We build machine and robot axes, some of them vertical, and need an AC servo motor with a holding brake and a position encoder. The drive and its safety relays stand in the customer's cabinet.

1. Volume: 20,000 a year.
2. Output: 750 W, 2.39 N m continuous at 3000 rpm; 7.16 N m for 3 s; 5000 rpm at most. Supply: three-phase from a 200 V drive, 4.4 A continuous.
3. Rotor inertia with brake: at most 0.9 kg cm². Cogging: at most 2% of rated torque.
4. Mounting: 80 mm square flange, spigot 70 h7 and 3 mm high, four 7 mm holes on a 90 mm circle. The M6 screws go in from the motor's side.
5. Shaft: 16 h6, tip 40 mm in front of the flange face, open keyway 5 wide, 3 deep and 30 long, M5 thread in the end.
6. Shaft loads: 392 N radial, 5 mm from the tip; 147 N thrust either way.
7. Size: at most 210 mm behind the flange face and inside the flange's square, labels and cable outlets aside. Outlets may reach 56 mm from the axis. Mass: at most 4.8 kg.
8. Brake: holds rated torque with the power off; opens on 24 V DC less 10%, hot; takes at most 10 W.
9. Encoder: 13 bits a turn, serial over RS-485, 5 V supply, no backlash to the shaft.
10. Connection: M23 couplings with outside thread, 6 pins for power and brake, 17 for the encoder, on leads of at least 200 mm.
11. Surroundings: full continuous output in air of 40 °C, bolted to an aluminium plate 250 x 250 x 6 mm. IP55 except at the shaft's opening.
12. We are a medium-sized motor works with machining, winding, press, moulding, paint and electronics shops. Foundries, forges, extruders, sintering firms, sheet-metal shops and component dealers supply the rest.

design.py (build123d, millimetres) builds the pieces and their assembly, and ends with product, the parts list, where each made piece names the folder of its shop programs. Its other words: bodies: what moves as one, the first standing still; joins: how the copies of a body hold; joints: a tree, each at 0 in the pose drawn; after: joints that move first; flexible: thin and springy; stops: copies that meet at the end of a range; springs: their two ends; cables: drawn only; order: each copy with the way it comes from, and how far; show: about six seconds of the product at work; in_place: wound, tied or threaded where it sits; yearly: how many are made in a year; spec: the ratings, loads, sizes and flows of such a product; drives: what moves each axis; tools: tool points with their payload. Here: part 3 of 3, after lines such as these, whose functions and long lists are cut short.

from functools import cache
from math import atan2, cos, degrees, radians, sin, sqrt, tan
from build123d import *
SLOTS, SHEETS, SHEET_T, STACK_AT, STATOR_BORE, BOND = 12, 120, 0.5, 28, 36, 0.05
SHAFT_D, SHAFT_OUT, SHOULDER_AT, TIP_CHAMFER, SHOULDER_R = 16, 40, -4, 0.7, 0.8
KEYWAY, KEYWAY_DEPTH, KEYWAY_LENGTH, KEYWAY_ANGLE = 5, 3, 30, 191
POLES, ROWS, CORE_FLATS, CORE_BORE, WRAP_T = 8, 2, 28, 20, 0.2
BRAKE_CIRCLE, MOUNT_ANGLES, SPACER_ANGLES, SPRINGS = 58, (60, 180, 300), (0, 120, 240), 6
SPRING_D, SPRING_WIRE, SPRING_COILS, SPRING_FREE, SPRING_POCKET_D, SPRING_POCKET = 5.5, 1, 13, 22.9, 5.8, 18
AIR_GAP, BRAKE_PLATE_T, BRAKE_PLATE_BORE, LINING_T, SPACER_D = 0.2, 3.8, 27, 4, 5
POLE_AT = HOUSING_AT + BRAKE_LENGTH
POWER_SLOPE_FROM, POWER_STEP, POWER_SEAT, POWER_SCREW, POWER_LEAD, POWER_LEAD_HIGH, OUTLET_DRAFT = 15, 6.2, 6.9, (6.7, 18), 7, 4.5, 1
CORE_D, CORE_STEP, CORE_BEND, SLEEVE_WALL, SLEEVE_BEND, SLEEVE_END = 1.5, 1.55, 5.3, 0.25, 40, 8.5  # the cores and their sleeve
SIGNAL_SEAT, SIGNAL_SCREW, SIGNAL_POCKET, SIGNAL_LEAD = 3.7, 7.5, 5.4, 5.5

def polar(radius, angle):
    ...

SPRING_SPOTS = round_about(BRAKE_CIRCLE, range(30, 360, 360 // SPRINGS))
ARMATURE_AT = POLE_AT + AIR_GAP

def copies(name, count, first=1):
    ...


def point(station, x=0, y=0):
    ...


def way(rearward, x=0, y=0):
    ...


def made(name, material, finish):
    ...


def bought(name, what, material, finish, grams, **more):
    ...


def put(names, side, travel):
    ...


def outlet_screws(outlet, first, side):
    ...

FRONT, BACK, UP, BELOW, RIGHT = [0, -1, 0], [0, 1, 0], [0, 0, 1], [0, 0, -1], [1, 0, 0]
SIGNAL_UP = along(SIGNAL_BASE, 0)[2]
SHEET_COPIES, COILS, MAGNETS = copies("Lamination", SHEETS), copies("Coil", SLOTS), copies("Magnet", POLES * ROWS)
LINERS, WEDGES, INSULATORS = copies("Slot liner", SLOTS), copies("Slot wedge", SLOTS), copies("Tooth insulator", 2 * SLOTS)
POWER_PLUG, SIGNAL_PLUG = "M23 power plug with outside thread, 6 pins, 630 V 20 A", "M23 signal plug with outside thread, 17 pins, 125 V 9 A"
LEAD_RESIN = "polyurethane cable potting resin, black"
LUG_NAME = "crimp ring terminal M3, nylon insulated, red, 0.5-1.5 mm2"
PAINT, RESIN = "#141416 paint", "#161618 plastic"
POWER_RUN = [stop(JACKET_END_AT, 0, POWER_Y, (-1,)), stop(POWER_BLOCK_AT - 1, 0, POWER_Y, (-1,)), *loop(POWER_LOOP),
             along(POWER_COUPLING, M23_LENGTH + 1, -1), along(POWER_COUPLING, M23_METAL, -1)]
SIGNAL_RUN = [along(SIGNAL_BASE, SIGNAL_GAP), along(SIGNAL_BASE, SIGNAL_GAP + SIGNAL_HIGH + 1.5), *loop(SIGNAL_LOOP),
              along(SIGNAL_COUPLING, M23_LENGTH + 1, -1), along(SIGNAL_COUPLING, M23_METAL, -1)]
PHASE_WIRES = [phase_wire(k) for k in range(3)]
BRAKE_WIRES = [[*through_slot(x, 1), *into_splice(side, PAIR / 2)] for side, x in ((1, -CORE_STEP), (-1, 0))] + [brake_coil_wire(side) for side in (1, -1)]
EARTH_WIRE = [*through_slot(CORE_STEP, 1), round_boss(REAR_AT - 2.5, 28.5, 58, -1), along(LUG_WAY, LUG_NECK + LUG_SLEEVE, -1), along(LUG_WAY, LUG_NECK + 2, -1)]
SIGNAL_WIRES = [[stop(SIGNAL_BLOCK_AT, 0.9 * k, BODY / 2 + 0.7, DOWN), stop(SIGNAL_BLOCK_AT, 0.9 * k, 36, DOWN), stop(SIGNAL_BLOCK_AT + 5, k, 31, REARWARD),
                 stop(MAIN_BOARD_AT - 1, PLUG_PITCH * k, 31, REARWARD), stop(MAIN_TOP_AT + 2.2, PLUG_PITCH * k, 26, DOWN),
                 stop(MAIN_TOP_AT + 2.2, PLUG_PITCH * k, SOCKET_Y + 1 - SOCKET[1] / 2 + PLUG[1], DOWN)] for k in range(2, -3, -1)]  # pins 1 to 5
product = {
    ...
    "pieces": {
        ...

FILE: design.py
        **made("Rotor core", "sintered steel", "steel"),
        **made("Brake magnet", "sintered steel", "blackened steel"),
        **made("Brake spring", "spring steel", "steel"),
        **made("Brake armature", "mild steel S235", "steel"),
        **made("Brake plate", "mild steel S235", "steel"),
        **made("Friction disc", "bakelite", "#5a4632 plastic"),
        **made("Brake hub", "sintered steel", "steel"),
        **made("Encoder flexure", "stainless spring steel 301", "stainless steel"),
        **made("Encoder shaft", "stainless steel 303", "stainless steel"),
        **made("Detector board", "FR4", "green plastic"),
        **made("Main board", "FR4", "green plastic"),
        **made("Dust ring", "PBT-GF30", RESIN),
        **made("Power outlet", "PBT-GF30 V0", RESIN),
        **made("Encoder outlet", "PBT-GF30 V0", RESIN),
        **made("Cover gasket", "rubber NBR", "black rubber"),
        **made("Power gasket", "rubber NBR", "black rubber"),
        **made("Encoder gasket", "rubber NBR", "black rubber"),
        **made("Grommet", "rubber NBR", "black rubber"),
        **made("Rating label", "PET", "white plastic"),
        **made("Side label", "PET", "white plastic"),

        **bought("Coil", "enamelled copper winding wire 0.75 mm, class F, 40 turns, 200 V 4.4 A", "copper", "copper", 25),
        **bought("Magnet", "NdFeB N42SH loaf magnet 30 x 11.2 x 3.3, R11, nickel plated", "NdFeB", "nickel", 7.1),
        **bought("Magnet wrap", "resin-impregnated glass banding tape 0.2 mm", "glass cloth", "#c9b27c plastic", 1.2),
        **bought("Brake coil", "self-bonding enamelled copper wire 0.25 mm, 1550 turns, coil 24 V 7.8 W", "copper", "copper", 94),
        **bought("Brake potting", "epoxy potting resin, class F", "epoxy resin", "black plastic", 1.3),
        **bought("Brake wire sleeve", "insulating sleeve, silicone on glass braid, 2.8 bore, class H", "silicone", "white rubber", 0.04),
        **bought("Brake splice", "closed-end crimp splice, nylon insulated, 0.3-0.75 mm2, 300 V", "nylon", "white plastic", 0.15),
        **bought("Encoder spacer", "steel spacer sleeve 6.1 x 8 x 5, ground to length", "steel", "bright steel", 0.8),
        **bought("Encoder wave washer", "wave spring washer for a 13 mm bearing, 12.6 x 10 x 0.2, 15 N", "spring steel", "bright steel", 0.07, flexible=True),
        **bought("Brake spacer", "steel spacer sleeve 3.2 x 5 x 8, ground to length", "steel", "bright steel", 0.7),
        **bought("Wave washer", "wave spring washer for bearing 6202, 34.6 x 29 x 0.4, 60 N", "spring steel", "bright steel", 0.9, flexible=True),
        **bought("Hub key", "parallel key DIN6885 A 4 x 4 x 10, steel C45", "steel C45", "bright steel", 1.15),
        **bought("Earth lug", LUG_NAME, "copper, tinned", "tin", 0.42),
        **bought("Earth lug sleeve", LUG_NAME, "nylon", "red plastic", 0.08),
        **bought("Hub circlip", "shaft circlip DIN 471 12 x 1, groove 11.5 x 1.1", "spring steel", "blackened steel", 0.5, flexible=True),
        **bought("Earth washer", "spring lock washer M3, DIN 127 B, 3.1 x 6.2 x 0.8", "zinc steel", "zinc steel", 0.11),
        **bought("Outlet washer", "plain washer M2.5, ISO 7092, 2.7 x 5 x 0.5, captive on its screw", "zinc steel", "zinc steel", 0.05),
        **bought("Outlet lock washer", "spring lock washer M2.5, DIN 127 B, 2.6 x 5.1 x 0.6, captive on its screw", "zinc steel", "zinc steel", 0.07),
        **bought("Power ferrule", "brass crimp ferrule for 7 mm cable, 4 long", "brass", "brass", 0.55),
        **bought("Power sleeve", "insulating sleeve, varnished glass braid, 5 bore, class F", "glass cloth", "#c9b27c plastic", 0.06),
        **bought("Power potting", LEAD_RESIN, "polyurethane resin", RESIN, 2.5),
        **bought("Encoder potting", LEAD_RESIN, "polyurethane resin", RESIN, 0.4),
        **bought("Code disc", "glass code disc 36 x 8 x 1, 2048 lines, with index and commutation tracks", "glass", "clear", 2.4),
        **bought("Slit mask", "glass slit reticle 4 x 4 x 0.4", "glass", "clear", 0.02),
        **bought("Detector", "six-channel photodiode array IC, 3.3 V 10 mA, 4 x 4, rated to 120 C", "plastic", "black plastic", 0.04),
        **bought("Emitter", "point-source infrared LED with collimating lens, 6 mm beam within 2 degrees, 850 nm, 20 mA, rated to 120 C", "plastic", "clear", 0.2),
        **bought("Header", "board-to-board connector, pin header 1x8, 1.27 mm pitch, 5.2 mm high", "plastic", "black plastic", 0.25),
        **bought("Header socket", "board-to-board connector, female header 1x8, 1.27 mm pitch, 4.3 mm high", "plastic", "black plastic", 0.2),
        **bought("Signal socket", "wire-to-board socket, 5 pins, 1.27 mm pitch, 50 V 1 A, rated to 125 C", "plastic", "white plastic", 0.2),
        **bought("Signal plug", "wire-to-board plug, 5 pins, 1.27 mm pitch, 50 V 1 A, rated to 125 C", "plastic", "white plastic", 0.1),
        **bought("Power coupling shell", POWER_PLUG, "brass", "nickel", 16),
        **bought("Power coupling body", POWER_PLUG, "plastic", RESIN, 45),
        **bought("Power coupling insert", POWER_PLUG, "plastic", "#2a8fb8 plastic", 9),
        **bought("Encoder coupling shell", SIGNAL_PLUG, "brass", "nickel", 16),
        **bought("Encoder coupling body", SIGNAL_PLUG, "plastic", RESIN, 45),
        **bought("Encoder coupling insert", SIGNAL_PLUG, "plastic", "#cdbf9a plastic", 7),
        # Greased for life with polyurea grease: 6204-2RZ and 6202-2RZ, whose seals don't rub, and 686 with two shields
        "Front bearing outer ring": {"bought": "BEARING 6204", "grams": 76},
        "Front bearing inner ring": {"bought": "BEARING 6204", "grams": 30},
        "Rear bearing outer ring": {"bought": "BEARING 6202", "grams": 32},
        "Rear bearing inner ring": {"bought": "BEARING 6202", "grams": 13},
        "Encoder bearing outer ring": {"bought": "BEARING 686", "grams": 1.9},
        "Encoder bearing inner ring": {"bought": "BEARING 686", "grams": 0.8},
        "Stator pin": {"bought": "ISO2338 3x5"},
        "Front O-ring": {"bought": "ORING 70x1", "material": "rubber NBR"},
        "Rear O-ring": {"bought": "ORING 69x1", "material": "rubber NBR"},
        # Every screw but the earth screw is set with removable thread-locking compound, which has no join of its own
        "Plate screw": {"bought": "ISO7045 M3x6", "finish": "blackened steel"},
        "Earth screw": {"bought": "ISO7045 M3x6"},
        "Tie screw": {"bought": "ISO4762 M4x100"},
        "Brake screw": {"bought": "ISO4762 M3x25"},
        "Brake plate screw": {"bought": "ISO7045 M3x16"},
        "Housing screw": {"bought": "ISO4762 M3x45"},
        "Encoder screw": {"bought": "ISO7045 M3x6"},
        "Flexure screw": {"bought": "ISO7045 M3x6"},
        "Taper screw": {"bought": "ISO4762 M3x40"},
        "Detector screw": {"bought": "ISO7045 M2x4"},
        "Board screw": {"bought": "ISO7045 M2.5x16"},
        "Cover screw": {"bought": "ISO7045 M3x30", "finish": "blackened steel"},
        "Power outlet screw": {"bought": "ISO7045 M2.5x12", "finish": "blackened steel"},
        "Encoder outlet screw": {"bought": "ISO7045 M2.5x10", "finish": "nickel"},
    },
    "bodies": {
        "stator": ["Frame-1"],
        "rotor": ["Shaft-1", *copies("Rotor core", ROWS), *MAGNETS, *copies("Magnet wrap", ROWS), "Front bearing inner ring-1", "Rear bearing inner ring-1",
                  "Hub key-1", "Brake hub-1", "Hub circlip-1", "Friction disc-1", "Encoder shaft-1", "Taper screw-1", *copies("Encoder bearing inner ring", 2),
                  "Encoder spacer-1", "Code disc-1"],
        "armature": ["Brake armature-1"],
    },
    "joins": [
        *[[a, b, "glue"] for a, b in zip(SHEET_COPIES, SHEET_COPIES[1:])],  # bonding varnish
        *[[sheet, "Frame-1", "press"] for sheet in SHEET_COPIES],  # shrink fit
        ["Stator pin-1", "Frame-1", "press"],
        *[[part, coil, "glue"] for parts in (LINERS, WEDGES) for part, coil in zip(parts, COILS)],  # impregnating varnish
        *[[cap, SHEET_COPIES[0 if k < SLOTS else -1], "glue"] for k, cap in enumerate(INSULATORS)],
        *[[coil, "Connection board-1", "solder"] for coil in COILS],
        *[[core, "Shaft-1", "press"] for core in copies("Rotor core", ROWS)],
        *[[magnet, f"Rotor core-{k // POLES + 1}", "glue"] for k, magnet in enumerate(MAGNETS)],
        *[[f"Magnet wrap-{k // POLES + 1}", magnet, "glue"] for k, magnet in enumerate(MAGNETS)],
        ["Front bearing inner ring-1", "Shaft-1", "press"],
        ["Rear bearing inner ring-1", "Shaft-1", "press"],
        ["Brake coil-1", "Brake magnet-1", "glue"],
        ["Brake potting-1", "Brake magnet-1", "glue"],
        ["Brake wire sleeve-1", "Brake magnet-1", "glue"],
        *[[splice, "Rear bracket-1", "glue"] for splice in copies("Brake splice", 2)],  # a dab of silicone
        *[[ring, "Encoder shaft-1", "glue"] for ring in copies("Encoder bearing inner ring", 2)],
        ["Encoder bearing outer ring-2", "Encoder housing-1", "glue"],
        ["Code disc-1", "Encoder shaft-1", "glue"],
        ["Detector-1", "Detector board-1", "solder"],
        ["Slit mask-1", "Detector-1", "glue"],
        ["Header-1", "Detector board-1", "solder"],
        ["Header socket-1", "Main board-1", "solder"],
        ["Emitter-1", "Main board-1", "solder"],
        ["Signal socket-1", "Main board-1", "solder"],
        ["Signal plug-1", "Signal socket-1", "press"],
        *[["Power potting-1", f"Power {part}-1", "glue"] for part in ("outlet", "ferrule", "sleeve")],
        ["Encoder potting-1", "Encoder outlet-1", "glue"],
        ["Grommet-1", "Encoder cover-1", "press"],
        ["Rating label-1", "Frame-1", "glue"],
        ["Side label-1", "Frame-1", "glue"],
    ],
    "joints": [
        {"name": "shaft", "type": "hinge", "on": "stator", "moves": "rotor", "at": point(0), "axis": FRONT, "after": {"brake": AIR_GAP}},
        {"name": "brake", "type": "slide", "on": "stator", "moves": "armature", "at": point(ARMATURE_AT), "axis": FRONT, "range": [0, AIR_GAP]},
    ],
    "stops": [{"joint": "brake", "at": 0, "between": ["Brake armature-1", "Friction disc-1"]},
              {"joint": "brake", "at": AIR_GAP, "between": ["Brake armature-1", "Brake magnet-1"]}],
    # Six springs of 40 N hold 3.9 N m on the disc's two faces, and the rated 2.39 N m down to a friction of 0.22. The coil has 505 ampere turns,
    # and 340 when hot on 21.6 V, which pull with 380 N across the gap. The brake coil moves this joint, though it isn't among the drives
    "springs": [{"copy": name, "from": ["stator", point(POLE_AT - SPRING_POCKET, *spot)], "to": ["armature", point(ARMATURE_AT, *spot)]}
                for name, spot in zip(copies("Brake spring", SPRINGS), SPRING_SPOTS)],
    "drives": [
        # 160 turns a phase and 8 poles give 2.6 N m at the rated 4.4 A, and 7.2 N m at 13.4 A for 3 s, with hot magnets; 5000 rpm at most
        {"joint": "shaft", "by": ["Coil-1", "Magnet-1"], "rated": 2.39, "peak": 7.16, "speed": 30000, "brake": True},
    ],
    "tools": [{"on": "Shaft-1", "at": point(5 - SHAFT_OUT), "payload_kg": 40}],
    # Motor: 200 V three-phase from the drive, 4.4 A rated and 13.4 A peak; power coupling pins 1 to 3, cores U, V, W (0.75 mm2) to the connection board.
    # Earth: power coupling pin 6, green and yellow core to the lug on the rear bracket's bare spot face.
    # Brake: 24 V DC, 0.33 A from the cabinet's brake relay; power coupling pins 4 and 5, two cores, spliced to the brake coil's wires in the rear bracket.
    # Encoder: 5 V, 0.1 A from the drive; encoder coupling, cores 5 V (red), 0 V (black), data + (blue), data - (white) and shield (grey)
    #   to pins 1 to 5 of the keyed plug on the main board, which makes 3.3 V for its counter, its line driver, the emitter and,
    #   through the header, the detector.
    #   A TVS array beside that plug clamps both data lines to 0 V.
    #   The angle between index and poles is measured at the final test and stored in the counter.
    # Both leads have cores insulated with ETFE, in a jacket rated to 125 C.
    # Fuses, overload cut-out and the brake's surge suppressor are in the cabinet, with the drive.
    # The stop button is there too: it cuts the drive and the brake relay, and the springs close the brake.
    "cables": [
        {"d": POWER_LEAD, "finish": "#141416 plastic", "through": POWER_RUN},
        {"d": SIGNAL_LEAD, "finish": "black rubber", "through": SIGNAL_RUN},
        *[{"d": CORE_D, "finish": f"{colour} plastic", "through": run} for colour, run in zip(("red", "white", "blue"), PHASE_WIRES)],
        {"d": CORE_D, "finish": "green plastic", "through": EARTH_WIRE},
        *[{"d": 1.2, "finish": "black plastic", "through": run} for run in BRAKE_WIRES],
        *[{"d": 0.85, "finish": f"{colour} plastic", "through": run} for colour, run in zip(("red", "black", "blue", "white", "grey"), SIGNAL_WIRES)],
    ],
    "order": [
        {"group": "stator", "steps": [
            {"put": SHEET_COPIES[:1]},
            *[put(sheet, BACK, 1) for sheet in SHEET_COPIES[1:]],
            put(LINERS, BACK, 65),
            put(INSULATORS[:SLOTS], FRONT, 10),
            put(INSULATORS[SLOTS:], BACK, 10),
            {"put": COILS, "in_place": "wound"},
            put(WEDGES, BACK, 70),
            put("Connection board-1", BACK, 10)]},
        {"group": "front bracket", "steps": [{"put": ["Front bracket-1"]}, put("Front O-ring-1", BACK, 10)]},
        # The press holds each core by its flats, the second turned by the stagger
        {"group": "rotor", "steps": [
            {"put": ["Shaft-1"]},
            *[put(core, BACK, 130) for core in copies("Rotor core", ROWS)],
            put(MAGNETS[:POLES], FRONT, 40), put(MAGNETS[POLES:], BACK, 40),
            *[{"put": [wrap], "in_place": "wound"} for wrap in copies("Magnet wrap", ROWS)],
            put(["Front bearing inner ring-1", "Front bearing outer ring-1"], FRONT, 60),
            put(["Rear bearing inner ring-1", "Rear bearing outer ring-1"], BACK, 60),
            put("Hub key-1", way(0, *polar(1, KEYWAY_ANGLE)), 10)]},
        # The brake is closed with a mandrel in the friction disc, which centres it
        {"group": "brake", "steps": [
            {"put": ["Brake magnet-1"]},
            put("Brake coil-1", BACK, 25), put("Brake wire sleeve-1", FRONT, 10),
            {"put": ["Brake potting-1"], "in_place": "poured"},
            put(copies("Brake spring", SPRINGS), BACK, 20),
            put("Brake armature-1", BACK, 10), put(copies("Brake spacer", 3), BACK, 15), put("Friction disc-1", BACK, 10),
            put("Brake plate-1", BACK, 10), put(copies("Brake plate screw", 3), BACK, 20)]},
        # The lead is laid in with its ferrule and sleeve, and potted
        {"group": "power outlet", "steps": [
            {"put": ["Power outlet-1"]}, put(["Power ferrule-1", "Power sleeve-1"], BELOW, 15), {"put": ["Power potting-1"], "in_place": "poured"}]},
        # The cores go through the bracket's slot, and earth and brake are wired while it lies open on the bench
        {"group": "rear bracket", "steps": [
            {"put": ["Rear bracket-1"]},
            put("Rear O-ring-1", FRONT, 10), put("Rear O-ring-2", BACK, 10),
            put("@brake", BACK, 15), put(copies("Brake screw", 3), BACK, 45),
            put("Power gasket-1", UP, 10), put("@power outlet", UP, 15), *outlet_screws("Power", 1, UP),
            put(copies("Brake splice", 2), FRONT, 15),
            put(["Earth lug-1", "Earth lug sleeve-1"], FRONT, 15), put("Earth washer-1", FRONT, 15), put("Earth screw-1", FRONT, 20)]},
        {"group": "encoder outlet", "steps": [{"put": ["Encoder outlet-1"]}, {"put": ["Encoder potting-1"], "in_place": "poured"}]},
        # The encoder lead is threaded through the cover before its contacts go into their plug
        {"group": "cover", "steps": [
            {"put": ["Encoder cover-1"]},
            put("Grommet-1", SIGNAL_UP, 10), put("Encoder gasket-1", SIGNAL_UP, 10), put("@encoder outlet", SIGNAL_UP, 10),
            *outlet_screws("Encoder", 3, SIGNAL_UP)]},
        {"group": "detector", "steps": [{"put": ["Detector board-1"]}, put("Detector-1", BACK, 5), put("Slit mask-1", BACK, 5), put("Header-1", BACK, 5)]},
        {"group": "main board", "steps": [{"put": ["Main board-1"]}, put("Signal socket-1", BACK, 5), put(["Emitter-1", "Header socket-1"], FRONT, 10)]},
        # The disc is centred by its track, under a microscope, as the spindle turns in its own bearings, and then bonded
        {"group": "spindle", "steps": [
            {"put": ["Encoder shaft-1"]},
            put(["Encoder bearing inner ring-2", "Encoder bearing outer ring-2"], FRONT, 25), put("Encoder spacer-1", FRONT, 20),
            put(["Encoder bearing inner ring-1", "Encoder bearing outer ring-1"], FRONT, 15), put("Code disc-1", BACK, 15)]},
        # The spindle is held down on a foil of the mask's gap while its rear bearing bonds. The detector is then trimmed on live signals,
        # through its header and under the bench's lamp, and its screws are tightened beside the disc
        {"group": "encoder", "steps": [
            {"put": ["Encoder housing-1"]},
            put("Encoder wave washer-1", BACK, 20), put("@detector", BACK, 10), put("@spindle", BACK, 30), put(copies("Detector screw", 2), BACK, 15),
            put("Dust ring-1", BACK, 15), put("@main board", BACK, 15), put(copies("Board screw", 4), BACK, 20),
            put("Encoder flexure-1", FRONT, 25), put(copies("Flexure screw", 2), FRONT, 15)]},
        {"group": "frame", "steps": [{"put": ["Frame-1"]}, put("Stator pin-1", BELOW, 6)]},
        {"put": ["@stator"]},
        put("@frame", BACK, 85),  # hot, with its pin in the stack's notch
        put("@front bracket", FRONT, 15),
        # U, V and W are soldered to the connection board first; their length round the boss is the slack for this
        put("@rear bracket", BACK, 15),
        put(copies("Tie screw", 4), BACK, 110),
        put("Wave washer-1", FRONT, 120),
        put("@rotor", FRONT, 160),
        put("Bearing shim-1", FRONT, 45), put("Front plate-1", FRONT, 50), put(copies("Plate screw", 3), FRONT, 15),
        # The brake is opened on 24 V, so that the hub's nose can shift the friction disc as the shaft is turned
        put("Brake hub-1", BACK, 20), put("Hub circlip-1", BACK, 10),
        put("Brake housing-1", BACK, 50), put(copies("Housing screw", 4), BACK, 55),
        # The taper seats at any angle, and carries the encoder's drag past its screw. The flexure is screwed down last, where it has come to lie
        put("@encoder", BACK, 25), put("Taper screw-1", BACK, 45), put(copies("Encoder screw", 2), BACK, 30),
        put("Signal plug-1", UP, 10),
        put("Cover gasket-1", BACK, 35), put("@cover", BACK, 35), put(copies("Cover screw", 4), BACK, 45),
        put("Rating label-1", UP, 10), put("Side label-1", RIGHT, 10),
        put([f"Encoder coupling {part}-1" for part in ("shell", "body", "insert")], RIGHT, 30),
        put([f"Power coupling {part}-1" for part in ("shell", "body", "insert")], RIGHT, 40),
    ],
    "show": [
        {"move": {"brake": AIR_GAP}, "seconds": 0.4},
        {"move": {"shaft": 90}, "seconds": 0.8},
        {"move": {"shaft": -180}, "seconds": 1.2},
        {"move": {"shaft": 1080}, "seconds": 3.2},
        {"move": {"brake": 0}, "seconds": 0.4},
    ],
    "spec": {
        "grams": 4300, "volts": 200, "watts": 750, "ip": 55,  # 750 W at the shaft; IP55 but for the shaft's opening
        "mates": [["Front bracket-1", "PCD 90"]],
        "loads": [{"joint": "shaft", "newton_metres": 7.16}, {"on": "Shaft-1", "newtons": 392, "way": [0, 0, -1], "at": point(5 - SHAFT_OUT)},
                  {"on": "Shaft-1", "newtons": 147, "way": BACK, "at": point(-SHAFT_OUT)}],
    },
}
